We publish a part-work magazine, and a coming issue carries a scale model tractor on a display base. Our readers are adult collectors who keep such models on a shelf and now and then pick one up.

1. **Subject.** A cabless row-crop tractor of the 1950s at 1:43, orange with a tan seat and black tyres, lamps, exhaust and steering wheel. The full-size machine has a wheelbase of 2,380 mm. Hold the scale wheelbase within 3%.
2. **Volume.** 30,000 in one year.
3. **Cost.** Aim for €6 ex works with the base and without the cover. Tooling is paid separately.
4. **Weight.** The tractor alone must feel solid in the hand, at 60 g or more. Tractor and base together may weigh 130 g at most, for postage.
5. **Cover.** Our packer already has a clear cover. Its opening is 140.5 x 75.6 mm inside, its wall is 1.5 mm thick and it is 72 mm high inside. It must stand level on the base with the model under it, and shift no more than 0.5 mm either way.
6. **Display.** On the base, all four tyres must visibly stand on the surface. No fixing may show from above.
7. **Removal.** The owner must be able to take the tractor off with one ordinary household tool. It must then roll on all four wheels without rubbing.
8. **Handling.** It must survive a 15 N outward pull on any wheel and a 30 N thumb pressed down on a mudguard. A 3 N sideways touch at the nose must not turn it on its base.
9. **Surroundings.** Dry living rooms, with no oiling or upkeep. It is sold from age 14, so rules for young children's toys don't apply.

# The design

## What the brief fixes

The wheelbase is 2,380 / 43 = 55.3 mm. The cover fixes the base's plan and leaves 72 mm above the cover's seat for base and tractor. Three handling loads size the joints:

- **Wheel, 15 N outward:** this sets the grip of rim on shaft.
- **Mudguard, 30 N down:** the thumb lands 16.5 mm from the middle plane, right above a rear tyre. Off the base, that wheel takes it all.
- **Nose, 3 N sideways:** the nose is 48 mm ahead of the mounting, so the twist is 3 x 48 = 144 N·mm.

## Weight in the hand, detail to the eye

| Choice | Taken | Rejected, and why |
|---|---|---|
| Body | zinc for the large pieces, ABS for the fine ones | All ABS: zinc is about six times as dense, so the tractor would stay well under 60 g. All zinc: levers 1.1 mm thick would bend in the tumbling that removes flash. |
| Chassis | two halves, joined on the middle plane | One piece: the front beam and hitch would need fixings of their own. |
| Rear axle | 2 mm steel, right through | ABS stubs on the rims: at 40 MPa they need 3.5 mm, in housings only 4 mm across at their ends. |
| Steering | fixed straight ahead | Working: more pieces and fitting, against a €6 aim. |
| Mounting | one screw through a keyed post | Two screws: a second post in view and a second screw to undo. |

The chassis halves are hollowed from their joint face. They close over the wide head of the front beam and the barbed tongue of the hitch, so neither needs a screw. Two cast posts on the left half pass through the right half and are spread.

## Wheels that roll and stay on

The rear axle runs dry in 2.2 mm holes, 3 mm long at each end. With the 30 N thumb and the side play taken up, the wheel's middle is 5.6 mm from the bearing's middle. That gives 168 N·mm over 0.785 mm³, or 214 MPa. Drawn low-carbon wire should yield above about 300 MPa.

Each front wheel turns with its own headed 1.5 mm pin, in a 1.6 mm hole through the beam's dropped end. The pin passes outward, so its 1.56 mm knurl must clear that hole.

Knurl crests stand 0.08 mm over the rims' bores. Bores are held to ±0.035 mm and crests to ±0.015 mm, so the interference lies between 0.03 and 0.13 mm. Shafts are pressed to the floors of blind bores, which sets 0.4 mm of end play without a gauge.

The tyres are stretched 3% over the rims. A low rib in the middle keeps them from sliding off.

## Standing on tyres, held by a post

If the tyres alone took the screw's pull, they would squash until the owner stopped turning. If they hung clear, the model would show daylight and could swivel. So the post is the stop, and it is short enough to draw the tractor down by 0.15 mm. The rear axle can lift only 0.1 mm in its holes, and the front wheels about 0.15 mm as their pins tilt, so the tyres still touch.

Keys in the base's socket and under the gearbox stand in the post's slotted ends. Their play allows about 3 degrees of turn; before that, the tyres' grip and the clamped joint hold the model square. The screw enters from below and has about 4.3 mm of full thread in the gearbox.

## Mudguards under a thumb

The mudguards, floor and seat box are one casting, over a plinth 9.6 mm wide. The thumb tips it about the plinth's edge, 11.7 mm from the load and 7.1 mm from the far screw. That screw sees 30 x 11.7 / 7.1 = 49 N, in about 4 mm of solid zinc. The cushion hides both screws.

## Pieces and processes

At 30,000 a year, hard tooling pays for every made piece.

| Pieces | Material and process | What it asks of the shape |
|---|---|---|
| Chassis halves | zinc, die cast, drilled, painted | hollows open to the joint face, drafted sides |
| Bonnet | zinc, die cast with two side slides, painted | open below; ribs that release sideways |
| Mudguard unit, front beam | zinc, die cast, painted; beam also drilled | guards open below; beam parted through its kingpins |
| Grille | ABS, moulded with two slides, painted | flared blind slots |
| Rims | ABS, moulded, painted | pull along the axle, bore on a core pin |
| Track rod, hitch, stub, steering column, gear lever, cushion, backrest | ABS, moulded, painted | thin sections of about 0.8 mm or more, so that they fill |
| Stack, steering wheel, lamps, post | black ABS, moulded | gates on hidden ends where there is one |
| Base; lenses | polystyrene, black; clear | ribs 0.6 of the wall; polished steel for the lenses |
| Tyres | thermoplastic elastomer, moulded | soft enough to strip off the core |
| Axle, stub pins | C10C steel wire, rolled knurls, blackened | chamfered tips |

Several gates end in sockets. There the socket's floor has a relief at least 0.6 mm deep, so the stub left by the gate can't hold the piece off its seat.

Only the screws are bought: 2.2 mm pan-head thread-forming screws with cross recess. Two are 19 mm long, for bonnet and base, and two 6.5 mm, for the mudguards.

## Order of assembly

1. Stretch the tyres onto the rims; glue the lenses into the lamps.
2. Glue stack, stub and grille to the bonnet.
3. Glue front beam and hitch into the left chassis half, close the right half and spread the posts.
4. Fit mudguards, glue in the gear lever; drive the two short screws.
5. Set the bonnet on, with glue on the grille's peg, and drive its screw from below.
6. Pass the rear axle through and press on its wheels; then the front pins and wheels.
7. Glue on track rod, steering column and wheel, cushion, backrest and lamps.
8. Put the post in the base, set the tractor on it and drive the mounting screw.

## Check against the brief

| Need | Verdict |
|---|---|
| 1 Wheelbase | Met: 55.3 mm. |
| 2 Volume | Met by choice of process: every made piece comes from hard tooling. |
| 3 Cost | Not costed. Fixed steering, one lamp used four times, and only two screw lengths serve it. Quotes must be set against the €6 before tools are ordered. |
| 4 Weight | To be weighed: estimated 79 g alone, about 110 g with the base. |
| 5 Cover | Height met: 64 mm from ledge to stack top. Level met: the 1.5 mm wall stands on a flat ledge 2 mm wide. Shift as drawn is about 0.3 mm lengthwise and, at the four nubs that centre the cover, 0.25 mm across, half of what is allowed. Nubs 0.2 mm further out would leave only 0.05 mm. That is less than a moulding this wide can be relied on to hold, and some bases would jam in the cover. The fit is to be tested with the packer's cover. |
| 6 Display | As drawn, the rear tyres stay pressed by 0.05 mm and the front ones just touch; to be tested on castings at their limits. The screw is hidden below. |
| 7 Removal, rolling | Removal met: one cross-recess screw; about 0.7 mm free beside the rear tyres with the play of axle and mudguards taken up, 1.7 mm beside the front. That all four wheels touch a flat table is to be tested on castings. |
| 8 Wheel pull | To be tested: estimated 28 N for the loosest fit. What is left once the ABS hubs relax must be worked out before release, and the tyres' hold on the rims pulled too. |
| 8 Mudguard | To be tested: 49 N on a screw, 214 MPa in the axle. |
| 8 Nose | To be tested: grip estimated at 4 to 6 N. Post and socket creep under the screw, so aged samples count; below 3 N, the keys need a closer fit. |
| 9 Surroundings | No oiling: the shafts run dry, with 0.1 to 0.2 mm of clearance. To be tested: soft tyres pressed on polystyrene for years must not mark it, or their grade must change. |

These weak spots remain:

- The bore and knurl limits are closer than usual and need gauging; even so, the grip varies fourfold. At the tightest, 0.13 mm on a front rim's 1.45 mm bore is 9%, which may split the hub: trial pressings must settle knurl and bore.
- The zinc is 4.8 mm thick round the brake housing and under the mudguard screws, and the bonnet's screw post is 5 mm across. Pores are likely there, so the screws' hold stays open: first castings must be cut up, and the zinc cored out further if pores reach the threads.
- The seat box's rear wall is also thick, at about 3 mm.
- A lamp's stem stands on a ledge of only 0.12 mm, so glue must hold it.
- The wheels turn freely only once the tractor is off its base.

design.py (build123d, millimetres) builds the pieces and their assembly, and ends with product, the parts list, where each made piece names the folder of its shop programs. Its other words: bodies: what moves as one, the first standing still; joins: how the copies of a body hold; joints: a tree, each at 0 in the pose drawn; after: joints that move first; holds_by: the pair that keeps a setting, or hand, or load; lifted: off the floor for this move; order: each copy with the way it comes from, and how far; show: about six seconds of the product at work; set: formed after fitting; comes_out: pulls right out; yearly: how many are made in a year; spec: the ratings, loads, sizes and flows of such a product; tolerances: datums, sizes and fits that matter, by piece. Part 1 of 2:

FILE: design.py
from functools import cache
from math import cos, radians, sin, tan

from build123d import *


# The tractor's sizes run from the ground under its front axle: x to the rear, y to its right, z up.
# A span is (x0, x1, z0, z1), a profile a list of (radius, height), a cone (root radius, tip radius, height).
DRAFT, CORE_DRAFT, RIB_DRAFT, CAST_R = 1.5, 2.5, 0.8, 0.4
PEG_D, PEG_L, PEG_HOLE, BARE_HOLE, PEG_HOLE_L = 1.1, 1.4, 1.4, 1.3, 1.6  # glued pegs, and their painted or bare holes
SNUG, PLAY, ROOM = 0.05, 0.1, 0.2  # a side, where one piece aims another, locates it, or only clears it
TENON_L, LAMP_TENON_L = 1.5, 1.8  # seat stays and lamp stems run into their sockets at full section
GATE_ROOM, STACK_RELIEF_D, LAMP_RELIEF_D = 0.6, 1.2, 1  # reliefs in the sockets' floors take the gates' vestiges
WIRE_D, WHEEL_RIM_D = 1.1, 1.2  # levers, links and the steering wheel are thick enough to fill
SCREW_D, SCREW_PITCH, SCREW_HEAD_D, SCREW_HEAD_H = 2.2, 0.99, 4.2, 1.8  # 2.2 mm pan-head thread-forming screws
LONG_SCREW_L, SHORT_SCREW_L = 19, 6.5  # for bonnet and base, and for the mudguards
PILOT_D, CORED_PILOT, CLEAR_D = 1.9, (1, 0.85, 5.6), 2.5  # their holes; zinc takes a wider pilot than plastics do

# Wheels
WHEELBASE, FRONT_TRACK, REAR_TRACK = 55.3, 35, 33
FRONT_R, REAR_R, FRONT_RIM_R, REAR_RIM_R = 10.6, 18, 7, 12
AXLE_D, AXLE_L, AXLE_KNURL_L, AXLE_HOLE, BEARING_L = 2, 36, 4.5, 2.2, 3
PIN_D, PIN_L, PIN_KNURL_L, PIN_HOLE = 1.5, 7.5, 3.3, 1.6
PIN_HEAD_D, PIN_HEAD_H, PIN_HEAD_R = 2.2, 0.6, 0.4
KNURL, GRIP = 0.06, 0.08  # rolled crests over the wire's diameter, and over the rim's bore
BORE_BAND, KNURL_BAND = (-0.035, 0.035), (-0.015, 0.015)  # limits of the rims' bores and of the crests, which keep the grip
END_PLAY = 0.4  # what is left when the shafts are pressed to the floors of their bores
LEAD_IN = 0.2
FRONT_HUB, REAR_HUB = 3.3, 3.7  # inner ends of the hubs, from the wheel's middle
PIN_REACH, AXLE_REACH = 3.5, (AXLE_L - REAR_TRACK) / 2 + REAR_HUB  # into the hubs
FRONT_FACE = [(0, 2.6), (0.5, 2.6), (0.75, 2.3), (1, 2.2), (1.1, 1.5), (1.9, 1.5), (2, 1.2), (2.8, 1.2), (3.1, 1.7), (3.6, 1.7),
              (4.9, 1.2), (5, 1.6), (6.1, 1.6), (6.3, 2.1), (FRONT_RIM_R, 2.1)]
FRONT_BACK = [(FRONT_RIM_R, -2.1), (6.3, -2.1), (6.1, -1.5), (5.7, -1.5), (5.5, -0.9), (5.1, -0.9), (4.8, -0.1), (1.9, -0.1),
              (1.8, -FRONT_HUB), (0, -FRONT_HUB)]
REAR_FACE = [(0, 4.9), (0.8, 4.9), (1, 4.7), (1, 3.7), (2, 3.7), (2.1, 3.4), (3.5, 3.4), (3.6, 3.1), (5.1, 3.1), (6.5, 1.9), (6.7, 1.3),
             (9.6, 1.3), (9.7, 1.5), (10.2, 1.5), (10.4, 2.1), (11, 2.1), (11.2, 3.2), (REAR_RIM_R, 3.2)]
REAR_BACK = [(REAR_RIM_R, -3.2), (11.1, -3.2), (10.8, 0.1), (5.9, 0.1), (4.4, 1.9), (2.1, 1.9), (1.9, -REAR_HUB), (0, -REAR_HUB)]
FRONT_RIB, REAR_RIB = (0.5, 1), (0.7, 2)  # height and width of the rib that locates the tyre
FRONT_BOLTS = [(2.2, 5, 0.6, 1.8)]  # circle's radius, count, diameter, top
REAR_BOLTS = [(1.5, 4, 0.4, 3.85), (2.8, 8, 0.5, 3.65), (4.3, 5, 0.7, 3.45)]
HUB_WEB_W, DISH_SEAM_W, DISH_SEAM_TURN = 0.4, 0.3, 18
DISC_SLOT, DISC_SLOTS, DISC_SLOT_ARC = (4.45, 4.85, 0.9, 2), 3, 45
DISC_EYE, DISC_EYES, DISC_EYE_R, DISC_EYE_Z, DISC_EYE_D = (1.1, 0.85, 0.6), 5, 8.3, 1, 1.2

# Tyres; a casing is its bead, wall, shoulder and crown as (radius, half width)
STRETCH, FRONT_HOLLOW_R, REAR_HOLLOW_R = 0.97, 8.3, 14.6  # bore over rim seat, and the hollow inside
BLOCKS, NOTCH_W, GROOVE_Y, GROOVE_H = 28, 0.7, 0.8, 0.35
NOTCH = [(10.3, 0.4), (11, 0.4), (11, 3), (9.3, 3), (9.3, 1.9), (9.85, 1.5)]
LUGS, LUG_H, LUG_SHOULDER, LUG_ROOT = 22, 0.9, (17, 2.8), (15, 3.05)
LUG = [(-1.4, -0.4), (0.5, -0.4), (3.8, 3.8), (1.9, 3.8)]  # round the tyre, across it
FRONT_CASING = [(FRONT_RIM_R * STRETCH, 1.9), (8.4, 2.3), (10.1, 1.9), (FRONT_R, 0)]
REAR_CASING = [(REAR_RIM_R * STRETCH, 2.9), (13.6, 3.35), (16, 2.6), (REAR_R - LUG_H, 0)]

# Chassis
FRAME_Z, RAIL_Z, RAIL_X, RAIL_END, RAIL_HALF = 22.2, 18.6, 0.7, 27.4, 6.9
CLUTCH_Z, CASE_Z, COVER_Z, FLOOR_Z, TAIL_X, CASE_HALF = 24.7, 25, 25.8, 25.2, 62, 4.8
BOLSTER, BOLSTER_Z = [(-5.9, 0), (-5.4, -4.5), (-3.8, -6.1), (1, -6.5), (1, 0)], 19.1  # plan of the nose
ENGINE, ENGINE_HALF, CASE_DEPTH, TAIL_WALL = (6, 27, 21.5, 28.5), 2.9, 3, 1.2
BOLSTER_JOINT = Plane.YZ.rotated((0, 0, 2 * DRAFT)).offset(-2.5)  # the right half ends behind the nose
PLINTH = (51.5, 60.1, 22, 26.2)  # it stands in a pocket of the mudguards and takes their screws
SPINE = [  # side outline, half width, edge radius
    ([(RAIL_X, RAIL_Z), (RAIL_END, RAIL_Z), (RAIL_END, FRAME_Z), (RAIL_X, FRAME_Z)], RAIL_HALF, 0.2),  # rail
    ([(10, 15.9), (18.8, 15.5), (24.2, 20), (10, 20)], 3.7, 0.6),  # sump
    ([(25.5, 17.2), (38, 17.2), (38, CLUTCH_Z), (25.5, CLUTCH_Z)], 4.3, 0.7),  # clutch housing
    ([(35.6, 14.6), (43, 14.6), (45.5, 15.6), (50, 15.6), (52.5, 14), (TAIL_X, 14), (TAIL_X, CASE_Z), (35.6, CASE_Z)], CASE_HALF, 0.9),  # gearbox
    ([(34.6, 23), (44.8, 23), (44.8, COVER_Z), (34.6, COVER_Z)], 4, 0.6)]  # gearbox cover
PADS = [  # span, half width
    ((25.1, 27.2, 17.5, 21.9), 7.2), ((26.4, 27.3, 17.4, 22), 7.6),  # rail bracket and its flange
    ((19.9, 25, 19, 21.3), 7.6), ((18.6, 19.4, 19.2, 21.8), 7.4),  # step and catch
    ((35.9, 37, 15, 23), 5.2), ((38.3, 41.7, 15.7, 22.1), CASE_HALF + 0.3)]  # gearbox flange and side cover
STEP_RECESS, RAIL_BOSS, RAIL_BOSS_AT = (20.6, 24.3, 19.6, 20.7), (0.85, 0.6, 0.7), (18.4, 20.5)
BOLT_D, BOLT_H = 0.55, 0.25
RAIL_BOLTS = ((2.7, 20.2), 1.35, 1.2, 3, 2)  # middle, pitches, counts
RAIL_DIMPLES = ((7.4, 20.4), 2.8, 1.8, 2, 2)
BRACKET_BOLTS = ((25.8, 19.7), 0, 1.9, 1, 2)
COVER_BOLTS = ((40, 18.9), 2, 2.5, 2, 3)
FILLER_AT, FILLER_D = (40.1, -3.8), 1.4
BRAKE_AT, TRUMPET_Y = (49.3, 20.3), REAR_TRACK / 2 - REAR_HUB - END_PLAY / 2
BRAKE = [(4.4, 4.2, 5.4), (4.2, 3.7, 7.5)]  # flange and drum, as cones from the joint face
TRUMPET, TRUMPET_CORE = [(3.7, 3.5, 5.7), (3.2, 2, TRUMPET_Y)], (1.9, 1.3, TRUMPET_Y - BEARING_L)
TAKE_OFF_Z, TAKE_OFF_D, TAKE_OFF_L = 15.8, 1.8, 3  # power take-off
HOLLOWS = [  # side outline, depth from the joint face
    ([(3.6, 19.6), (11, 19.6), (11, 21.2), (3.6, 21.2)], 5.2),
    ([(16, 19.6), (26, 19.6), (26, 21.2), (16, 21.2)], 5.2),
    ([(28.4, 18.5), (37, 18.5), (37, 15.9), (42.6, 15.9), (45.6, 17.2), (45.6, 23.4), (28.4, 23.4)], CASE_DEPTH),
    ([(53, 15.2), (TAIL_X - TAIL_WALL, 15.2), (TAIL_X - TAIL_WALL, 23.7), (57, 23.7), (57, PLINTH[2]), (53, PLINTH[2])], 3.5)]
SUMP_X, SUMP_Z, SUMP_BOSS_D = 13.5, 14.5, 5.6
MOUNT_X, MOUNT_Z = 41.8, 14.3
MOUNT_D, MOUNT_H = 4.8, 4.4  # boss for the mounting screw
RIVETS = [(8.5, 25.3), BRAKE_AT]  # cast posts for the right half
RIVET_D, RIVET_HOLE, RIVET_TAIL, RIVET_HEAD_D, RIVET_HEAD_H, PUNCH_ROOM = 1.6, 1.8, 2.6, 2.4, 0.7, (2.2, 2.5, 5)

# Front axle and track rod
BEAM_Z, BEAM_D, KINGPIN_Y, KINGPIN_D, KINGPIN_TOP, SPINDLE_D = 16.5, 2.1, 12, 2.6, 17.8, 3.4
BEAM_MIDDLE_W, BEAM_END_W = 3.7, 2.2  # the beam widens rearward toward its middle
PIN_Y = FRONT_TRACK / 2 - FRONT_HUB + PIN_REACH - PIN_L
SPINDLE_Y = (PIN_Y + END_PLAY / 2, FRONT_TRACK / 2 - FRONT_HUB - END_PLAY / 2)
PIVOT, PIVOT_HALF = (-1.2, 3.2, 15.4, RAIL_Z), 2.4
TEE = [((-0.4, 1.6, 18, 20.5), 2), ((-1.2, 2.4, 20.1, 21.2), 4)]  # span and half width of neck and head between the chassis halves
ROD_X, ROD_Z, ROD_D, EYE_D, EYE_H, SLEEVE_D, SLEEVE_L = -4.4, 16.3, 1.2, 2, 2, 1.5, 2.4
ARM_KNEE_X, ARM_W, ARM_T = -1.3, 1.2, 1
DRAG_X, DRAG_Y, DRAG_BALL, BALL_PIN_L = -5.7, 7.7, 1.7, 1.3

# Bonnet and grille
NOSE_X, SEAM_X, PANEL_X, TANK_X, TANK_Z = -6.3, 3, 27, 33.9, 31.9
HOOD_HALF, HOOD_Z, CREASE_Z, CREASE, BEAD_T, BEAD_H = 6.8, 38.9, 35.4, 0.15, 0.1, 0.35
NOSE_BOW, NOSE_LEAN, CORNER_R, SHOULDER_R, CROWN_R = 0.9, 2.5, 3, 2.4, 40
STRIP_HALF, STRIP_H, SEAM_GAP = 1.1, 0.15, 0.1
HOOD_WALL, ROOF_Z, HOOD_ROOM_X, HOOD_POST_D, FIREWALL_T = 1, 37.5, (-5, 32.7), 5, 1.5
LAP_L, LAP_T, TAB_W = 2, 1.2, 4  # two lips of the grille reach under the bonnet, and a tab of the bonnet under the grille
PANEL, PANEL_Y, PANEL_T = (-0.2, PANEL_X + 0.4, 21, 35.1), 7, 0.4
SLOTS, SLOT_Z, SLOT_PITCH, SLOT_X, SLOT_Y = 9, 23.3, 1.38, -1.5, 1.4
SLOT = [(-0.3, 0.5), (0.2, 0.33), (0.8, 0.22)]  # depth and half height
RIB_X, RIB_H = 6.2, 0.25
RIBS = [(23, 30.8, 0.6), (21.9, 29.9, 0.6), (20.8, 29, 0.6), (19.7, 28.1, 0.6), (23, 23.3, 1.2)]  # rear end, z, width
LATCHES, LATCH_L, LATCH_W, LATCH_H = [(7.4, 32.8), (19.7, 32.8)], 3.2, 0.65, 0.4
RADIATOR_CAP_X, STUB_X, STACK_X, FUEL_CAP_X, STACK_Y, STACK_Z = 0.2, 8.3, 15.5, 28.6, -2.7, 38.6
RADIATOR_CAP, FUEL_CAP = (0.95, 0.7, 0.45), (1.15, 0.8, 0.55)
GRILLE_PEG_X = -4.3
STACK_FOOT, STACK_BOSS_D = 2.3, 4  # the tapered feet of stack and stub stand in bosses under the roof
STACK = [(0, -STACK_FOOT), (0.9, -STACK_FOOT), (1, 0), (1, 0.5), (0.8, 0.7), (0.8, 13), (2.6, 13.5), (2.6, 14), (0, 14.9)]
STUB = [(0, -STACK_FOOT), (1, -STACK_FOOT), (1.1, 0), (1.1, 2.4), (1.3, 2.5), (1.3, 2.9), (0, 3.1)]

# Lamps
BOWL_R, BOWL_DEPTH, LAMP_REACH, STEM_D, STEM_ROOT_D, STEM_L = 2, 2, 3, 1.4, 1.9, 1.5
BEZEL_R, BEZEL_H, BEZEL_ROUND = 2.1, 1, 0.5
LENS_D, LENS_H, LENS_DOME = 2, 1.1, 0.3
HEADLAMP = (-0.5, PANEL_Y + LAMP_REACH, 34.5)
REAR_LAMP = (66.6, 14.5, 39.6)  # its lens looks rearward
LAMP_BOSS_D, LAMP_BOSS_H, RELIEF_FLARE = 2.9, 2.4, 12

# Mudguards and seat
GUARD_X, GUARD_Z, GUARD_R, GUARD_HALF, GUARD_WALL = 54.8, 21, 18.8, 18.8, 1
GUARD_SECTION = [(10.7, 1), (11.3, GUARD_R), (16.6, GUARD_R), (19, 17.9)]  # y and radius of foot, shoulder, crown and lip
GUARD_BLENDS, GUARD_CORNER = (1.6, 7), 3.5
GUARD_FOOT, GUARD_RAKE = 8.8, 42  # half length at the floor, and the slant of the ends
FLOOR, FLOOR_R, SEAT_BOX, BOX_HALF = (45.6, 51.2, FLOOR_Z, 26.5), 0.9, (50.4, 61.2, FLOOR_Z, 32.3), 11.4
BOX_WALL, BOX_TOP, CUSHION_PEG_PITCH = 1.2, 2.4, 15
CUSHION_X, CUSHION_L, CUSHION_T, SEAT_W, SEAT_R = 54.5, 8.4, 2.4, 19.2, 0.6
WELL_X, WELL_HALF, WELL_Z = (51.8, 58), 5, PLINTH[3] + BOX_WALL  # the cushion hides a well for the screws
GUARD_SCREWS = [(CUSHION_X, side * 2.3) for side in (-1, 1)]  # one into each chassis half
STAY_X, STAY_H, STAY_W, STAY_T, STAY_PITCH = 59.5, 3.7, 2, 1.2, 12
BACK_H, BACK_T, BACK_LEAN, PIPING_PITCH, PIPING_D = 6.8, 2.3, 13, 16.6, 0.3

# Controls, as (x, z) on the centre line
COLUMN_FOOT, COLUMN_L, COLUMN_LEAN, FOOT_D, COLLAR_H = (31.6, 25.3), 20.7, 30, 2.4, 1.2
COLUMN_TIP = (COLUMN_FOOT[0] + COLUMN_L * sin(radians(COLUMN_LEAN)), COLUMN_FOOT[1] + COLUMN_L * cos(radians(COLUMN_LEAN)))
QUADRANT, QUADRANT_D, KNOB_D = (31.3, 39.6), 1.8, 1.4
QUADRANT_ARMS = [(28.6, 41.1), (37.9, 40), (39.7, 38)]  # two hand levers and the column's stay
THROTTLE_TIP = (41.8, 38.4)
WHEEL_R, SPOKES = 4.1, 3
HUB = [(0, -1.5), (1.3, -1.5), (1.6, 0), (1.5, 1), (0, 1.6)]  # thick enough to fill round its bore
HUB_BORE_L = 2.2
GEAR_X, GEAR_GAITER, GEAR_KNEE, GEAR_KNOB = 38.1, (1.5, 0.6, 1.5), (0.3, 3), (2.2, 5.1)

# Lift arms and drawbar
HITCH_Z, HITCH_TOP, HITCH_END, HOUSING_X, HOUSING_HALF = 17, 34.4, 75.2, 65, 4.2
LIFT_Y, LIFT_T, LINK_T = 3, 1.5, 1.2
HITCH_SIDE = [(TAIL_X, HITCH_Z), (74.4, HITCH_Z), (74.4, 20), (69.4, 32.8), (63, HITCH_TOP), (TAIL_X, HITCH_TOP)]
HITCH_WINDOW = [(63.8, HITCH_Z), (73.4, HITCH_Z), (68.5, 31.6), (64.4, 32.2)]
LOWER_LINK = [(62.2, 0), (62.2, 5.8), (HITCH_END, 7.4), (HITCH_END, 0), (73, 0), (73, 6), (63.6, 4.8), (63.6, 0)]
TONGUE_HALF, TONGUE_H, BARB_HALF = 1.1, 2.6, 2.4

BASE_L, BASE_W, BASE_H, LEDGE_W, LEDGE_H, SKIRT_H, SKIRT_LEAN, BEVEL_W = 144, 79, 12, 2, 1.3, 5.3, 0.25, 8.7
NUB_X, NUB, POST_X, SPARE_PITCH, SPARE_D = 62, (0.6, 0.4, 4.9), 12.3, 19, 3.2
BASE_WALL, BASE_RIB_T, BASE_RIB_H = 2, 1.2, 6
BASE_RIBS_Y = (-4.5, 4.5)  # four ribs box the socket in
BASE_RIBS_X = (-40, -16, *(POST_X + y for y in BASE_RIBS_Y), 40)
POST_D, SOCKET_D, SOCKET_H = 4.6, 6.5, 4
SOCKET_DEPTH, SOCKET_FLOOR, SOCKET_ROOT_R, POST_TAPER = 2.2, 1.5, 0.6, 0.15
KEY_W, KEY_H = 1.2, 1.3  # keys on socket and chassis stand in the post's slotted ends
TYRE_SQUEEZE = 0.15  # the screw draws the tyres this far onto the deck before the post stops it
POST_Z = BASE_H + SOCKET_H - SOCKET_DEPTH
POST_H = BASE_H - TYRE_SQUEEZE + MOUNT_Z - POST_Z

UP, DOWN = (Align.CENTER, Align.CENTER, Align.MIN), (Align.CENTER, Align.CENTER, Align.MAX)
CUT, SIDES = Mode.SUBTRACT, (-1, 1)
ABOVE, BELOW, LEFT, RIGHT, AHEAD, BEHIND = (0, 0, 1), (0, 0, -1), (0, -1, 0), (0, 1, 0), (-1, 0, 0), (1, 0, 0)


def span(x0, x1, z0, z1, grow=0):
    """A sketch rectangle between its bounds."""
    with Locations(((x0 + x1) / 2, (z0 + z1) / 2)):
        Rectangle(x1 - x0 + 2 * grow, z1 - z0 + 2 * grow)


def outline(points, mode=Mode.ADD):
    Polygon(*points, align=None, mode=mode)


def rod(start, end, d, mode=Mode.ADD):
    """A round bar or hole between two points."""
    way = Vector(end) - Vector(start)
    with Locations(Plane(start, z_dir=way)):
        Cylinder(d / 2, way.length, align=UP, mode=mode)


def ball(at, d):
    with Locations(at):
        Sphere(d / 2)


def peg():
    Cylinder(PEG_D / 2, PEG_L, align=DOWN)


def tapered(d, depth, mode=Mode.ADD):
    """A tenon or a cored hole, which narrows downward."""
    Cone(d / 2 - depth * tan(radians(CORE_DRAFT)), d / 2, depth, align=DOWN, mode=mode)


def centred(point):
    return point[0], 0, point[1]


def ridge(z, half):
    """All that lies under a top face of the chassis, which falls to both sides by its draft; what sits there is cut to match."""
    with BuildPart() as under:
        with BuildSketch(Plane.YZ):
            outline([(0, 0), (half + z * tan(radians(CORE_DRAFT)), 0), (half, z - half * tan(radians(DRAFT))), (0, z)])
            mirror(about=Plane.YZ)
        extrude(amount=TAIL_X, both=True)
    return under.part


def base_form(inset=0):
    """The base above its ledge or, set in by the wall, the room under it."""
    with BuildPart() as form:
        for z, less in ((0, inset), (SKIRT_H - inset / 2, SKIRT_LEAN + inset), (BASE_H - inset, BEVEL_W + inset / 3)):
            with BuildSketch(Plane.XY.offset(z)):
                Rectangle(BASE_L - 2 * (LEDGE_W + less), BASE_W - 2 * (LEDGE_W + less))
        loft(ruled=True)
        if inset:
            fillet(form.edges() - form.edges().group_by(Axis.Z)[0], inset / 2)
    return form.part


def make_base():
    with BuildPart() as base:
        Box(BASE_L, BASE_W, LEDGE_H, align=UP)
        add(base_form())
        with GridLocations(2 * NUB_X, BASE_W - 2 * (LEDGE_W + ROOM) - NUB[0], 2, 2):
            Cone(*NUB, align=UP)
        add(base_form(BASE_WALL), mode=CUT)
        with BuildSketch(Plane.XY.offset(BASE_H - BASE_WALL)):
            with Locations(*[(x, 0) for x in BASE_RIBS_X]):
                Rectangle(BASE_RIB_T, BASE_W)
            with Locations(*[(0, y) for y in BASE_RIBS_Y]):
                Rectangle(BASE_L, BASE_RIB_T)
        add(extrude(amount=-BASE_RIB_H, taper=RIB_DRAFT, mode=Mode.PRIVATE) & base_form(BASE_WALL / 2))
        with BuildSketch(Plane((POST_X, 0, BASE_H))):
            Circle(SOCKET_D / 2)
        extrude(amount=SOCKET_H, taper=RIB_DRAFT)
        fillet(base.edges().filter_by(GeomType.CIRCLE).sort_by_distance((POST_X, 0, BASE_H))[0], SOCKET_ROOT_R)
        with Locations((POST_X, 0, POST_Z)):
            Cylinder(POST_D / 2 + SNUG, SOCKET_DEPTH, align=UP, mode=CUT)
            Box(POST_D + 2 * ROOM, KEY_W, KEY_H, align=UP)
            Hole(CLEAR_D / 2)
        with BuildSketch(Plane((POST_X, 0, POST_Z))):  # relief for the post's gate, either way round
            Circle(POST_D / 2 + SNUG)
            Rectangle(KEY_W, SOCKET_D, mode=Mode.INTERSECT)
        extrude(amount=-GATE_ROOM, mode=CUT)
        with BuildSketch(Plane((POST_X, 0, POST_Z - SOCKET_FLOOR), z_dir=BELOW)):  # seat for the screw's head
            Circle(SCREW_HEAD_D / 2 + ROOM)
        extrude(amount=SOCKET_H, taper=-DRAFT, mode=CUT)
        with Locations((POST_X, 0, BASE_H)), GridLocations(SPARE_PITCH, 0, 2, 1):
            Hole(SPARE_D / 2)
    return base.part

def keyway():
    """The slot in the post's foot."""
    with BuildPart() as slot:
        with BuildSketch(Plane.XY.offset(KEY_H + PLAY)):
            Rectangle(2 * POST_D, KEY_W + 2 * SNUG)
        extrude(amount=-2 * KEY_H, taper=-DRAFT)
    return slot.part


def make_post():
    with BuildPart() as post:
        Cone(POST_D / 2, POST_D / 2 - POST_TAPER, POST_H, align=UP)
        Cone(CLEAR_D / 2 + POST_TAPER, CLEAR_D / 2, POST_H, align=UP, mode=CUT)
        add([keyway(), keyway().mirror(Plane.XY.offset(POST_H / 2))], mode=CUT)
    return post.part


@cache
def chassis_room():
    """The hollows of the left half, and its share of the holes and pockets on the joint face."""
    with BuildPart() as room:
        for points, depth in HOLLOWS:
            with BuildSketch(Plane.XZ):
                outline(points)
            extrude(amount=depth, taper=CORE_DRAFT)
        fillet(room.edges() - room.edges().group_by(Axis.Y)[-1], CAST_R)
        with Locations(Plane.XZ), Locations((WHEELBASE, REAR_R)):
            Cone(*TRUMPET_CORE, align=UP)
        rod((SUMP_X, 0, SUMP_Z), (SUMP_X, 0, ENGINE[3]), CLEAR_D)
        for x, top in ((COLUMN_FOOT[0], CLUTCH_Z), (GEAR_X, COVER_Z)):
            rod((x, 0, FRAME_Z), (x, 0, top + PLAY), PEG_HOLE)
        tongue = (TAIL_X - 2 * TAIL_WALL, TAIL_X, HITCH_Z, HITCH_Z + TONGUE_H), TONGUE_HALF
        for (bounds, half), gap in zip((*TEE, tongue), (PLAY, SNUG, PLAY)):
            with BuildSketch(Plane.XZ.offset(half + PLAY)):
                span(*bounds, gap)
            extrude(amount=-half - PLAY, taper=-CORE_DRAFT)
    return room.part


def boss(x, z0, z1, d):
    """An upright screw boss on the joint face, with drafted ends."""
    with BuildPart() as upright:
        with BuildSketch(Plane.XZ):
            span(x - d, x + d, z0, z1)
        extrude(amount=d, both=True, taper=RIB_DRAFT)
        rod((x, 0, 0), (x, 0, HOOD_Z), d, Mode.INTERSECT)
    return upright.part


@cache
def chassis_half():
    """What both halves share, drawn as the left one."""
    with BuildPart() as half:
        with BuildSketch(Plane.XZ):
            span(NOSE_X, SEAM_X, BOLSTER_Z, FRAME_Z)
        extrude(amount=RAIL_HALF, taper=DRAFT)
        with BuildSketch():
            outline(BOLSTER)
        extrude(amount=HOOD_Z, mode=Mode.INTERSECT)
        for points, width, radius in SPINE:
            with BuildPart() as housing:
                with BuildSketch(Plane.XZ):
                    outline(points)
                extrude(amount=width, taper=DRAFT)
                fillet(housing.edges() - housing.edges().group_by(Axis.Y)[-1], radius)
        for bounds, width in ((ENGINE, ENGINE_HALF), (PLINTH, CASE_HALF)):  # seats for bonnet and mudguards
            with BuildSketch(Plane.XZ):
                span(*bounds)
            extrude(amount=width, taper=DRAFT)
        fillet(half.edges().sort_by_distance((SUMP_X, -ENGINE_HALF, FRAME_Z))[0], CAST_R)
        for bounds, width in PADS:
            with BuildSketch(Plane.XZ):
                span(*bounds)
            extrude(amount=width, taper=RIB_DRAFT)
        with BuildSketch(Plane.XZ.offset(RAIL_HALF + BOLT_H)):
            span(*STEP_RECESS)
        extrude(amount=1, mode=CUT)
        with Locations(Plane.XZ.offset(RAIL_HALF)), Locations(RAIL_BOSS_AT):
            Cone(*RAIL_BOSS, align=UP)
        for (middle, *grid), face, mode in ((RAIL_BOLTS, RAIL_HALF, Mode.ADD), (RAIL_DIMPLES, RAIL_HALF, CUT),
                                            (BRACKET_BOLTS, PADS[0][1], Mode.ADD), (COVER_BOLTS, PADS[-1][1], Mode.ADD)):
            with Locations(Plane.XZ.offset(face)), Locations(middle), GridLocations(*grid):
                Cylinder(BOLT_D / 2, 2 * BOLT_H, mode=mode)
        rod((*FILLER_AT, FRAME_Z), (*FILLER_AT, FLOOR_Z + BOLT_H), FILLER_D)
        for at, cones in ((BRAKE_AT, BRAKE), ((WHEELBASE, REAR_R), TRUMPET)):
            with Locations(Plane.XZ), Locations(at):
                for cone in cones:
                    Cone(*cone, align=UP)
        with Locations(Plane.XZ.offset(ENGINE_HALF)), Locations(BRAKE_AT):
            Cone(*PUNCH_ROOM, align=UP, mode=CUT)
        add(boss(SUMP_X, SUMP_Z, RAIL_Z, SUMP_BOSS_D))
        rod((TAIL_X - TAIL_WALL / 2, 0, TAKE_OFF_Z), (TAIL_X + TAKE_OFF_L, 0, TAKE_OFF_Z), TAKE_OFF_D)
        split(bisect_by=Plane.XZ)
        add(chassis_room(), mode=CUT)
        rod((WHEELBASE, 0, REAR_R), (WHEELBASE, -TRUMPET_Y, REAR_R), AXLE_HOLE, CUT)
        rod((*GUARD_SCREWS[0], WELL_Z), (*GUARD_SCREWS[0], PLINTH[2] - 1), PILOT_D, CUT)
    return half.part


def rivets(d, length, taper):
    """The shanks of the rivet posts, or their holes, from the joint face to the right."""
    with BuildPart() as shanks:
        with Locations(Plane.XZ), Locations(*RIVETS):
            Cone(d / 2 - length * tan(radians(taper)), d / 2, length, align=DOWN)
    return shanks.part


def make_left_chassis(spread=True):
    """It carries the whole nose, the keyed boss for the mounting screw and two rivet posts, as spread or as cast."""
    with BuildPart() as left:
        add(chassis_half().mirror(Plane.XZ))
        split(bisect_by=BOLSTER_JOINT, keep=Keep.BOTTOM)
        add(chassis_half())
        with BuildSketch(Plane.XZ.offset(CASE_DEPTH)):  # web from the wall to the boss
            span(MOUNT_X - MOUNT_D / 2, MOUNT_X + MOUNT_D / 2, MOUNT_Z + TAIL_WALL, MOUNT_Z + MOUNT_H, CAST_R / 2)
        extrude(amount=-CASE_DEPTH, taper=CORE_DRAFT)
        add(boss(MOUNT_X, MOUNT_Z, MOUNT_Z + MOUNT_H, MOUNT_D))
        with BuildSketch(Plane.XZ), Locations((MOUNT_X, MOUNT_Z)):  # key for the post
            Rectangle(POST_D, 2 * KEY_H)
            Rectangle(CLEAR_D, 2 * KEY_H, mode=CUT)
        extrude(amount=KEY_W / 2, both=True, taper=CORE_DRAFT)
        rod((MOUNT_X, 0, 0), (MOUNT_X, 0, MOUNT_Z + MOUNT_H + 1), PILOT_D, CUT)
        rod((GRILLE_PEG_X, 0, RAIL_Z), (GRILLE_PEG_X, 0, CLUTCH_Z), PEG_HOLE, CUT)
        if spread:
            add(rivets(RIVET_HOLE, ENGINE_HALF, DRAFT))
            with Locations(Plane.XZ.offset(-ENGINE_HALF)), Locations(*RIVETS):
                Cylinder(RIVET_HEAD_D / 2, RIVET_HEAD_H, align=DOWN)
        else:
            add(rivets(RIVET_D, ENGINE_HALF + RIVET_TAIL, RIB_DRAFT))
    return left.part


def make_right_chassis():
    with BuildPart() as right:
        add(chassis_half().mirror(Plane.XZ))
        split(bisect_by=BOLSTER_JOINT.offset(ROOM))
        rod((MOUNT_X, 0, MOUNT_Z), (MOUNT_X, 0, MOUNT_Z + MOUNT_H + ROOM), MOUNT_D + 2 * ROOM, CUT)
        add(rivets(RIVET_HOLE, ENGINE_HALF, DRAFT), mode=CUT)
    return right.part


def make_front_axle():
    with BuildPart() as axle:
        for (x0, x1, z0, z1), half in ((PIVOT, PIVOT_HALF), *TEE):
            for x in (x0, x1):
                with BuildSketch(Plane.YZ):
                    span(-half, half, z0, z1)
                extrude(amount=x, taper=DRAFT)
        fillet([axle.edges().sort_by_distance((x, 0, PIVOT[2]))[0] for x in PIVOT[:2]], BEAM_D / 2)
        for y, width in ((-KINGPIN_Y, BEAM_END_W), (0, BEAM_MIDDLE_W), (KINGPIN_Y, BEAM_END_W)):
            with BuildSketch(Plane.XZ.offset(y)):
                with BuildLine():
                    front = CenterArc((0, BEAM_Z), BEAM_D / 2, 90, 180)
                    Spline(front @ 1, (width - BEAM_D / 2, BEAM_Z), front @ 0, tangents=((1, 0), (-1, 0)))
                make_face()
        loft(ruled=True)
        for side in SIDES:
            top, spindle = Vector(0, side * KINGPIN_Y, KINGPIN_TOP), [(0, side * y, FRONT_R) for y in SPINDLE_Y]
            rod(top, (0, top.Y, FRONT_R), KINGPIN_D)
            rod(*spindle, SPINDLE_D)
            rod(*spindle, PIN_HOLE, CUT)
            rod(top, top - (0, 0, PEG_HOLE_L), BARE_HOLE, CUT)
    return axle.part


def make_track_rod():
    arm = [(ROD_X - ARM_T / 2, ROD_Z - ARM_T / 2), (ROD_X, ROD_Z - ARM_T / 2), (ARM_KNEE_X, KINGPIN_TOP), (0, KINGPIN_TOP)]
    with BuildPart() as linkage:
        rod((ROD_X, -KINGPIN_Y, ROD_Z), (ROD_X, KINGPIN_Y, ROD_Z), ROD_D)
        with BuildSketch(*[Plane.XZ.offset(-y) for y in (-KINGPIN_Y, KINGPIN_Y, DRAG_Y)]):  # steering arms, and a dummy drop arm
            outline(arm + [(x, z + ARM_T) for x, z in reversed(arm)])
        extrude(amount=ARM_W / 2, both=True)
        for side in SIDES:
            eye = Vector(ROD_X, side * KINGPIN_Y, ROD_Z)
            rod(eye - (0, 0, EYE_H / 2), eye + (0, 0, EYE_H / 2), EYE_D)
            rod(eye, eye - (0, side * SLEEVE_L, 0), SLEEVE_D)
            with Locations((0, eye.Y, KINGPIN_TOP)):
                Cylinder(EYE_D / 2, COLLAR_H, align=UP)
                peg()
        rod((DRAG_X, DRAG_Y, ROD_Z), (DRAG_X, KINGPIN_Y, ROD_Z), WIRE_D)
        for y in (DRAG_Y, KINGPIN_Y):
            with Locations((DRAG_X, y, ROD_Z)):
                Sphere(DRAG_BALL / 2)
                tapered(WIRE_D, BALL_PIN_L)
    return linkage.part


def hood_plan(inset=0):
    half = HOOD_HALF - inset
    with BuildSketch() as plan:
        with BuildLine():
            front, rear = [ThreePointArc((x + bow, -half), (x, 0), (x + bow, half))
                           for x, bow in ((NOSE_X + inset, NOSE_BOW), (TANK_X - inset, -NOSE_BOW))]
            Line(front @ 0, rear @ 0)
            Line(front @ 1, rear @ 1)
        make_face()
        fillet(plan.vertices(), CORNER_R - inset)
    return plan.sketch


def set_back(z):
    """How far the leaning nose lies behind its place at the crease."""
    return (CREASE_Z - z) * tan(radians(NOSE_LEAN))


@cache
def hood_room(inset=0):
    with BuildPart() as room:
        with BuildSketch(Plane.XY.offset(RAIL_Z)):
            span(*HOOD_ROOM_X, HOOD_WALL - HOOD_HALF, HOOD_HALF - HOOD_WALL, -inset)
        extrude(amount=ROOF_Z - RAIL_Z - inset, taper=DRAFT)
        fillet(room.edges() - room.edges().filter_by(Plane.XY), SHOULDER_R)
        fillet(room.edges().group_by(Axis.Z)[-1], max(SHOULDER_R - HOOD_WALL - inset, CAST_R))
    return room.part


def tab_room():
    """The grille's room for the bonnet's tab."""
    with BuildPart() as room:
        with BuildSketch(Plane((SEAM_X, 0, ROOF_Z + PLAY))):
            Rectangle(2 * (LAP_L + 2 * ROOM), TAB_W + 2 * ROOM)
        extrude(amount=-2 * LAP_T, taper=-CORE_DRAFT)
    return room.part


@cache
def hood():
    """Grille shell and bonnet as one solid form, before the seam parts them."""
    top, tail = HOOD_Z + STRIP_H, TANK_X - 2 * CREASE
    with BuildPart() as skin:
        with BuildSketch(Plane.XY.offset(CREASE_Z)):
            add(hood_plan())
        extrude(amount=top - CREASE_Z)
        rod((2 * NOSE_X, 0, HOOD_Z - CROWN_R), (2 * TANK_X, 0, HOOD_Z - CROWN_R), 2 * CROWN_R, Mode.INTERSECT)
        fillet(skin.faces().sort_by(Axis.Z)[-1].edges(), SHOULDER_R)
        with BuildSketch(Plane.XY.offset(CREASE_Z)):
            add(hood_plan(-BEAD_T))
        extrude(amount=BEAD_H)
        with BuildSketch(Plane.XY.offset(CREASE_Z)):
            add(hood_plan(CREASE))
        extrude(amount=CREASE_Z, dir=(set_back(0), 0, -CREASE_Z))
        with BuildSketch(Plane.XZ) as strip:  # centre bar, which runs on over the top
            outline([(NOSE_X - STRIP_H + set_back(z), z) for z in (top, RAIL_Z)] + [(tail, RAIL_Z), (tail, top)])
            fillet(strip.vertices().group_by(Axis.Y)[-1], SHOULDER_R + STRIP_H)
        extrude(amount=STRIP_HALF, both=True)
        for side in SIDES:
            with BuildSketch(Plane.XZ.offset(side * (PANEL_Y - PANEL_T))):
                span(*PANEL)
            extrude(amount=side * PANEL_T, taper=50)
        add(ridge(FRAME_Z, 2 * HOOD_HALF), mode=CUT)
        with BuildSketch(Plane.XZ):
            span(PANEL_X, TAIL_X, 0, TANK_Z)
        extrude(amount=2 * HOOD_HALF, both=True, mode=CUT)
    return skin.part


def make_grille():
    with BuildPart() as slot:
        with BuildSketch(Plane.YZ):
            outline([(HOOD_HALF - CREASE - depth, side * half) for side in SIDES for depth, half in SLOT[::side]])
        sweep(path=hood_plan(CREASE).wire())
        split(bisect_by=Plane.YZ.offset(SLOT_X), keep=Keep.BOTTOM)
        Box(4 * HOOD_HALF, 2 * SLOT_Y, SLOT_PITCH, mode=CUT)
    with BuildPart() as grille:
        add(hood())
        split(bisect_by=Plane.YZ.offset(SEAM_X - SEAM_GAP), keep=Keep.BOTTOM)
        add(hood_room(PLAY) - ridge(FRAME_Z, 2 * HOOD_HALF))
        split(bisect_by=Plane.YZ.offset(SEAM_X + LAP_L), keep=Keep.BOTTOM)
        add([hood_room(PLAY + LAP_T), tab_room()], mode=CUT)
        with BuildPart(mode=CUT):
            with Locations(*[(set_back(z), 0, z) for z in (SLOT_Z + k * SLOT_PITCH for k in range(SLOTS))]):
                add(slot.part)
            split(bisect_by=Plane.YZ.offset(SLOT_X), keep=Keep.BOTTOM)
        with Locations(*[Plane((HEADLAMP[0], side * PANEL_Y, HEADLAMP[2]), z_dir=(0, side, 0)) for side in SIDES]):
            tapered(STEM_D + 2 * SNUG, LAMP_TENON_L, CUT)
            with Locations((0, 0, -LAMP_TENON_L)):
                tapered(LAMP_RELIEF_D, GATE_ROOM, CUT)
        with Locations((GRILLE_PEG_X, 0, FRAME_Z)):
            peg()
        with Locations((RADIATOR_CAP_X, 0, HOOD_Z)):
            Cone(*RADIATOR_CAP, align=UP)
    return grille.part


def make_bonnet():
    roof = Plane.XY.offset(HOOD_Z - HOOD_WALL)
    with BuildPart() as bonnet:
        add(hood())
        split(bisect_by=Plane.YZ.offset(SEAM_X))
        add(hood_room(), mode=CUT)
        with BuildSketch(Plane((SEAM_X, 0, ROOF_Z))):
            Rectangle(2 * LAP_L, TAB_W)
        extrude(amount=-LAP_T, taper=CORE_DRAFT)
        for side in SIDES:
            with BuildSketch(Plane.XZ.offset(side * PANEL_Y)):
                for end, z, width in RIBS:
                    with Locations(((RIB_X + end) / 2, z)):
                        SlotOverall(end - RIB_X, width)
            extrude(amount=side * RIB_H, taper=35)
            with BuildSketch(Plane.XZ.offset(side * PANEL_Y)), Locations(*LATCHES):
                SlotOverall(LATCH_L, LATCH_W, rotation=90)
            extrude(amount=side * LATCH_H, taper=12)
        with BuildSketch(roof), Locations((SUMP_X, 0)):  # screw post
            Circle(HOOD_POST_D / 2)
        extrude(amount=FLOOR_Z - roof.origin.Z, taper=DRAFT)
        with BuildSketch(roof), Locations((PANEL_X - FIREWALL_T / 2, 0)):  # firewall, which straddles the engine
            Rectangle(FIREWALL_T, 2 * HOOD_HALF)
        add(extrude(amount=FLOOR_Z - roof.origin.Z, taper=DRAFT, mode=Mode.PRIVATE) & hood_room())
        add(ridge(ENGINE[3], ENGINE_HALF + PLAY), mode=CUT)
        with Locations((SUMP_X, 0, ENGINE[3] - PLAY)):
            Cone(*CORED_PILOT, align=UP, mode=CUT)
        for x, profile in ((STUB_X, STUB), (STACK_X, STACK)):
            with BuildSketch(roof):
                SlotCenterPoint((x, -HOOD_HALF), (x, STACK_Y), STACK_BOSS_D)
            add(extrude(amount=-STACK_FOOT - GATE_ROOM, taper=DRAFT, mode=Mode.PRIVATE) & hood_room())
            with BuildSketch(Plane((x, STACK_Y, STACK_Z - STACK_FOOT))):
                Circle(profile[1][0] + SNUG)
            extrude(amount=2 * STACK_FOOT, taper=-CORE_DRAFT, mode=CUT)
            with Locations((x, STACK_Y, STACK_Z - STACK_FOOT)):
                tapered(STACK_RELIEF_D, GATE_ROOM, CUT)
        with Locations((QUADRANT[0], 0, HOOD_Z + STRIP_H)):
            tapered(PEG_HOLE, HOOD_Z - CREASE_Z, CUT)
        with Locations((FUEL_CAP_X, STACK_Y, STACK_Z)):
            Cone(*FUEL_CAP, align=UP)
    return bonnet.part


def domed(profile):
    """A profile turned about z, whose last stretch is a dome."""
    with BuildPart() as turned:
        with BuildSketch(Plane.XZ):
            with BuildLine():
                Polyline(profile[-1], *profile[:-1])
                TangentArc(profile[-1], profile[-2], tangent=(1, 0))
            make_face()
        revolve()
    return turned.part


def make_stack():
    return domed(STACK)


def make_stub():
    return domed(STUB)


def make_lens():
    return domed([(0, 0), (LENS_D / 2, 0), (LENS_D / 2, LENS_H - LENS_DOME), (0, LENS_H)])

def make_lamp():
    """It looks along z, and its stem points along x."""
    with BuildPart() as lamp:
        with BuildSketch(Plane.YZ):
            with BuildLine():
                bowl = Spline((0, -BOWL_DEPTH), (BOWL_R, 0), tangents=((1, 0), (0, 1)))
                Polyline(bowl @ 1, (BEZEL_R, 0), (BEZEL_R, BEZEL_H), (0, BEZEL_H), bowl @ 0)
            make_face()
        revolve()
        fillet(lamp.edges().sort_by(Axis.Z)[-1], BEZEL_ROUND)
        Cylinder(LENS_D / 2 + PLAY, BEZEL_H, align=UP, mode=CUT)
        tapered(LAMP_RELIEF_D, GATE_ROOM, CUT)  # relief for the lens's gate
        with Locations(Plane((LAMP_REACH, 0, 0), z_dir=AHEAD)):
            Cone(STEM_D / 2, STEM_ROOT_D / 2, STEM_L, align=UP)
            tapered(STEM_D, LAMP_TENON_L)
    return lamp.part


def guard_form(inset=0):
    """All that lies under the right mudguard's outer or, set in by the wall, inner face."""
    foot, shoulder, crown, lip = GUARD_SECTION
    corners = [(shoulder[0] + inset, GUARD_R - inset), (crown[0], GUARD_R - inset)]
    with BuildPart() as form:
        with BuildSketch(Plane((GUARD_X, 0, GUARD_Z), (0, 1, 0), (0, 0, 1))) as section:
            outline([(foot[0] + inset, foot[1]), *corners, (lip[0], lip[1] - inset), (lip[0], foot[1])])
            for corner, radius in zip(corners, GUARD_BLENDS):
                fillet(section.vertices().sort_by_distance(corner)[0], radius - inset)
        revolve(axis=Axis((GUARD_X, 0, GUARD_Z), (0, 1, 0)), revolution_arc=180)
    return form.part


def seat_box_room():
    x0, x1, z0, z1 = SEAT_BOX
    with BuildPart() as room:
        with BuildSketch(Plane.XY.offset(z0)):
            span(x0, x1, WELL_HALF, BOX_HALF, -BOX_WALL)
        extrude(amount=z1 - z0 - BOX_TOP, taper=DRAFT)
        fillet(room.edges() - room.edges().group_by(Axis.Z)[0], CAST_R)
        mirror(about=Plane.XZ)
    return room.part


def make_mudguards():
    x0, x1, z0, z1 = SEAT_BOX
    with BuildPart() as guards:
        add(guard_form())
        add(guard_form(GUARD_WALL), mode=CUT)
        split(bisect_by=Plane.XY.offset(FLOOR_Z))
        for end in SIDES:
            with BuildSketch(Pos(GUARD_X + end * GUARD_FOOT, 0, FLOOR_Z) * Rot(0, end * GUARD_RAKE, 0)), Locations((-end * GUARD_R, 0)):
                RectangleRounded(2 * GUARD_R, 2 * GUARD_HALF, GUARD_CORNER)
            extrude(amount=GUARD_R, both=True, mode=Mode.INTERSECT)
        seat = Plane(REAR_LAMP).offset(-LAMP_REACH)
        with Locations(seat):  # the lamp's boss narrows both ways from the guard
            below, above = [Cone(LAMP_BOSS_D / 2 + way * PLAY, LAMP_BOSS_D / 2, LAMP_BOSS_H, align=DOWN, mode=Mode.PRIVATE) for way in SIDES]
        add([above - guard_form(GUARD_WALL / 2), below & guard_form(GUARD_WALL / 2)])
        with Locations(seat):
            tapered(STEM_D + 2 * SNUG, LAMP_TENON_L, CUT)
        with BuildSketch(seat.offset(-LAMP_TENON_L)):  # the relief for the lamp's gate opens toward the tyre
            Circle(LAMP_RELIEF_D / 2)
        extrude(amount=-LAMP_BOSS_H, taper=-RELIEF_FLARE, mode=CUT)
        mirror(about=Plane.XZ)
        with BuildSketch(Plane.XY.offset(z0)):
            span(x0, x1, -BOX_HALF, BOX_HALF)
        extrude(amount=z1 - z0, taper=DRAFT)
        with BuildSketch(Plane.XZ) as floor:
            span(*FLOOR)
            fillet(floor.vertices().group_by(Axis.X)[0].sort_by(Axis.Y)[-1], FLOOR_R)
        extrude(amount=BOX_HALF, both=True)
        fillet(guards.edges().sort_by_distance((x0, 0, FLOOR[3]))[0], FLOOR_R)
        add(seat_box_room(), mode=CUT)
        with BuildPart(mode=CUT) as well:
            with BuildSketch(Plane.XY.offset(WELL_Z)):
                span(*WELL_X, -WELL_HALF, WELL_HALF)
            extrude(amount=z1 - z0, taper=-CORE_DRAFT)
            fillet(well.edges() - well.edges().group_by(Axis.Z)[-1], CAST_R)
        with BuildSketch(Plane.XY.offset(PLINTH[3] + PLAY)):
            span(*PLINTH[:2], -CASE_HALF, CASE_HALF, PLAY)
        add(extrude(amount=-BOX_TOP, taper=-CORE_DRAFT, mode=Mode.PRIVATE) & ridge(PLINTH[3], BOX_HALF), mode=CUT)
        with Locations(*[(*at, WELL_Z) for at in GUARD_SCREWS]):
            tapered(CLEAR_D + PLAY, BOX_TOP, CUT)
        with Locations((CUSHION_X, 0, z1)), GridLocations(0, CUSHION_PEG_PITCH, 1, 2):
            tapered(PEG_HOLE, PEG_HOLE_L, CUT)
        with BuildSketch(Plane((STAY_X, 0, z1 - TENON_L))), GridLocations(0, STAY_PITCH, 1, 2):
            Rectangle(STAY_T + 2 * SNUG, STAY_W + 2 * PLAY)
        extrude(amount=TENON_L, taper=-CORE_DRAFT, mode=CUT)
    return guards.part


def make_cushion():
    with BuildPart() as cushion:
        Box(CUSHION_L, SEAT_W, CUSHION_T, align=UP)
        fillet(cushion.edges() - cushion.edges().group_by(Axis.Z)[0], SEAT_R)
        with GridLocations(0, CUSHION_PEG_PITCH, 1, 2):
            peg()
    return cushion.part


def make_backrest():
    """The pad stands upright on its lower edge, and the stays slant."""
    with BuildPart() as backrest:
        Box(BACK_T, SEAT_W, BACK_H, align=UP)
        fillet(backrest.edges(), SEAT_R)
        with Locations((-BACK_T / 2, 0)), GridLocations(0, PIPING_PITCH, 1, 2):
            Cylinder(PIPING_D / 2, BACK_H, align=UP, mode=CUT)
        with Locations(Rot(0, -BACK_LEAN, 0) * Pos(0, 0, -STAY_H - TENON_L)), GridLocations(0, STAY_PITCH, 1, 2):
            Box(STAY_T, STAY_W, TENON_L + STAY_H + BACK_T / 2, align=UP)
    return backrest.part


def make_steering_column():
    with BuildPart() as column:
        rod(centred(COLUMN_FOOT), centred(COLUMN_TIP), PEG_D)
        for x, z, d in ((COLUMN_FOOT[0], CLUTCH_Z, FOOT_D), (QUADRANT[0], HOOD_Z + STRIP_H, QUADRANT_D)):
            with Locations((x, 0, z)):
                Cylinder(d / 2, COLLAR_H, align=UP)
                peg()
        for root, tip in [(QUADRANT, arm) for arm in QUADRANT_ARMS] + [(QUADRANT_ARMS[-1], THROTTLE_TIP)]:
            rod(centred(root), centred(tip), WIRE_D)
            ball(centred(tip), KNOB_D)
    return column.part


def make_steering_wheel():
    with BuildPart() as wheel:
        add(domed(HUB))
        with PolarLocations(WHEEL_R, SPOKES, 180 / SPOKES):
            Cylinder(WIRE_D / 2, WHEEL_R - PEG_D, rotation=(0, 90, 0), align=DOWN)
        with BuildSketch(Plane.XZ), Locations((-WHEEL_R, 0)):
            Circle(WHEEL_RIM_D / 2)
        revolve()
        with Locations(centred(HUB[0])):
            Cylinder(PEG_D / 2 + SNUG, HUB_BORE_L, align=UP, mode=CUT)
    return wheel.part


def make_gear_lever():
    with BuildPart() as lever:
        Cone(*GEAR_GAITER, align=UP)
        peg()
        with BuildLine(Plane.XZ) as stick:
            FilletPolyline((0, WIRE_D), GEAR_KNEE, GEAR_KNOB, radius=2)
        with BuildSketch(stick.wire() ^ 0):
            Circle(WIRE_D / 2)
        sweep()
        ball(centred(GEAR_KNOB), KNOB_D)
    return lever.part


def make_hitch():
    barb_x = TAIL_X - TAIL_WALL - ROOM
    with BuildPart() as hitch:
        with BuildSketch(Plane.XY.offset(HITCH_Z)):  # hydraulic housing, lift arms and lift rods
            span(TAIL_X + PLAY, HOUSING_X, -HOUSING_HALF, HOUSING_HALF)
            for side in SIDES:
                span(HOUSING_X, HITCH_END, side * LIFT_Y, side * LIFT_Y, LIFT_T / 2)
        extrude(amount=HITCH_TOP - HITCH_Z, taper=RIB_DRAFT)
        with BuildSketch(Plane.XZ):
            outline(HITCH_SIDE)
            outline(HITCH_WINDOW, CUT)
        extrude(amount=2 * HOUSING_HALF, both=True, mode=Mode.INTERSECT)
        with BuildSketch(Plane.XY.offset(HITCH_Z)):  # lower links and drawbar
            outline(LOWER_LINK)
            mirror(about=Plane.XZ)
        extrude(amount=LINK_T)
        with BuildSketch(Plane.XY.offset(HITCH_Z)):  # tongue that hooks behind the chassis's rear wall
            span(barb_x, TAIL_X + TAIL_WALL, -TONGUE_HALF, TONGUE_HALF)
            span(barb_x - TAIL_WALL, barb_x, -BARB_HALF, BARB_HALF)
        extrude(amount=TONGUE_H)
    return hitch.part


def rim(face, back, rib, bolts, shaft_d, reach):
    """A wheel about z, with its outer face up."""
    seat, (rib_h, rib_w) = face[-1][0], rib
    with BuildPart() as wheel:
        with BuildSketch(Plane.XZ) as section:
            outline(face + back)
            fillet([section.vertices().sort_by_distance(corner)[0] for corner in back if corner[1] > -rib_w / 2], CAST_R)
            span(seat, seat + rib_h, -rib_w / 2, rib_w / 2)
        revolve()
        for radius, count, d, top in bolts:
            with Locations((0, 0, top)), PolarLocations(radius, count):
                Cylinder(d / 2, 1, align=DOWN)
        with Locations(centred(back[-1])):
            Cylinder((shaft_d + KNURL - GRIP) / 2, reach, align=UP, mode=CUT)
        chamfer(wheel.edges().sort_by_distance(centred(back[-1]))[0], LEAD_IN)
    return wheel.part


def make_front_rim():
    with BuildPart() as wheel:
        add(rim(FRONT_FACE, FRONT_BACK, FRONT_RIB, FRONT_BOLTS, PIN_D, PIN_REACH))
        with BuildSketch(*[Plane.XZ.rotated((0, 0, k * 360 / DISC_SLOTS + DISC_SLOT_ARC / 2)) for k in range(DISC_SLOTS)]):
            span(*DISC_SLOT)
        revolve(revolution_arc=DISC_SLOT_ARC, mode=CUT)
        radius, count, _, top = FRONT_BOLTS[0]
        with Locations((0, 0, top)), PolarLocations(radius / 2, count):  # a web from the hub to each bolt
            Box(radius, HUB_WEB_W, 1, align=DOWN)
    return wheel.part


def make_rear_rim():
    with BuildPart() as wheel:
        add(rim(REAR_FACE, REAR_BACK, REAR_RIB, REAR_BOLTS, AXLE_D, AXLE_REACH))
        with Locations((0, 0, DISC_EYE_Z)), PolarLocations(DISC_EYE_R, DISC_EYES, 180 / DISC_EYES):
            Cone(*DISC_EYE, align=UP)
            Cylinder(DISC_EYE_D / 2, 1, align=UP, mode=CUT)
        dish = REAR_FACE[7:10]
        with BuildSketch(*[Plane.XZ.rotated((0, 0, DISH_SEAM_TURN + turn)) for turn in (0, 180)]):  # seam across the dish
            outline([(r, z + side * DISH_SEAM_W / 2) for side in SIDES for r, z in dish[::-side]])
        extrude(amount=DISH_SEAM_W / 2, both=True, mode=CUT)
    return wheel.part


def casing(profile, hollow_r, hollow_w):
    """A plain tyre about z, hollow toward the rim."""
    bead, wall, shoulder, crown = profile
    with BuildPart() as tyre:
        with BuildSketch(Plane.XZ):
            with BuildLine():
                for side in SIDES:
                    ThreePointArc(*[(r, side * z) for r, z in (bead, wall, shoulder)])
                ThreePointArc(shoulder, crown, (shoulder[0], -shoulder[1]))
                Line(bead, (bead[0], -bead[1]))
            make_face()
            Rectangle(2 * hollow_r, hollow_w, mode=CUT)
        revolve()
    return tyre.part


def make_front_tyre():
    with BuildPart() as notch:
        with BuildSketch(Plane.XZ):
            outline(NOTCH)
        extrude(amount=NOTCH_W / 2, both=True)
    with BuildPart() as tyre:
        add(casing(FRONT_CASING, FRONT_HOLLOW_R, FRONT_RIB[1]))
        with BuildSketch(Plane.XZ), Locations((FRONT_R, -GROOVE_Y), (FRONT_R, GROOVE_Y)):
            RegularPolygon(GROOVE_H, 4)
        revolve(mode=CUT)
        for side, cutter in zip(SIDES, (notch.part, notch.part.mirror(Plane.XY))):
            with PolarLocations(0, BLOCKS, side * 90 / BLOCKS):
                add(cutter, mode=CUT)
    return tyre.part


def make_rear_tyre():
    with BuildPart() as lug:
        with BuildSketch(Plane.XZ.rotated((0, 0, -360 / LUGS))):
            with BuildLine():
                tread = ThreePointArc(LUG_SHOULDER, (REAR_R, 0), (LUG_SHOULDER[0], -LUG_SHOULDER[1]))
                Polyline(tread @ 0, LUG_ROOT, (LUG_ROOT[0], -LUG_ROOT[1]), tread @ 1)
            make_face()
        revolve(revolution_arc=2 * 360 / LUGS)
        with BuildSketch(Plane.YZ.offset(REAR_HOLLOW_R)):
            outline(LUG)
        extrude(amount=REAR_R - REAR_RIM_R, taper=4, mode=Mode.INTERSECT)
    with BuildPart() as tyre:
        add(casing(REAR_CASING, REAR_HOLLOW_R, REAR_RIB[1]))
        with PolarLocations(0, LUGS):
            add(lug.part)
        with PolarLocations(0, LUGS, 180 / LUGS):
            add(lug.part.mirror(Plane.XY))
    return tyre.part


def make_rear_axle():
    with BuildPart() as axle:
        Cylinder(AXLE_D / 2, AXLE_L / 2, align=UP)
        rod((0, 0, AXLE_L / 2 - AXLE_KNURL_L), (0, 0, AXLE_L / 2), AXLE_D + KNURL)  # knurl, drawn plain at its crests
        chamfer(axle.edges().sort_by(Axis.Z)[-1], LEAD_IN)
        mirror(about=Plane.XY)
    return axle.part


def make_stub_pin():
    with BuildPart() as pin:
        Cylinder(PIN_HEAD_D / 2, PIN_HEAD_H, align=DOWN)
        fillet(pin.edges().sort_by(Axis.Z)[0], PIN_HEAD_R)
        Cylinder(PIN_D / 2, PIN_L, align=UP)
        rod((0, 0, PIN_L - PIN_KNURL_L), (0, 0, PIN_L), PIN_D + KNURL)  # knurl, drawn plain at its crests
        chamfer(pin.edges().sort_by(Axis.Z)[-1], LEAD_IN)
    return pin.part


def make_screw(length):
    with BuildPart() as screw:
        Cylinder(SCREW_D / 2, length, align=DOWN)
        chamfer(screw.edges().sort_by(Axis.Z)[0], 0.4 * SCREW_D)
        Cylinder(SCREW_HEAD_D / 2, SCREW_HEAD_H, align=UP)
        fillet(screw.edges().sort_by(Axis.Z)[-1], 0.4 * SCREW_HEAD_H)
        with BuildSketch(Plane.XY.offset(SCREW_HEAD_H)):
            for angle in (0, 90):
                Rectangle(SCREW_D, SCREW_D / 4, rotation=angle)
        extrude(amount=-SCREW_HEAD_H / 2, mode=CUT)
    return screw.part


TRACTOR = Pos(POST_X - MOUNT_X, 0, BASE_H - TYRE_SQUEEZE)
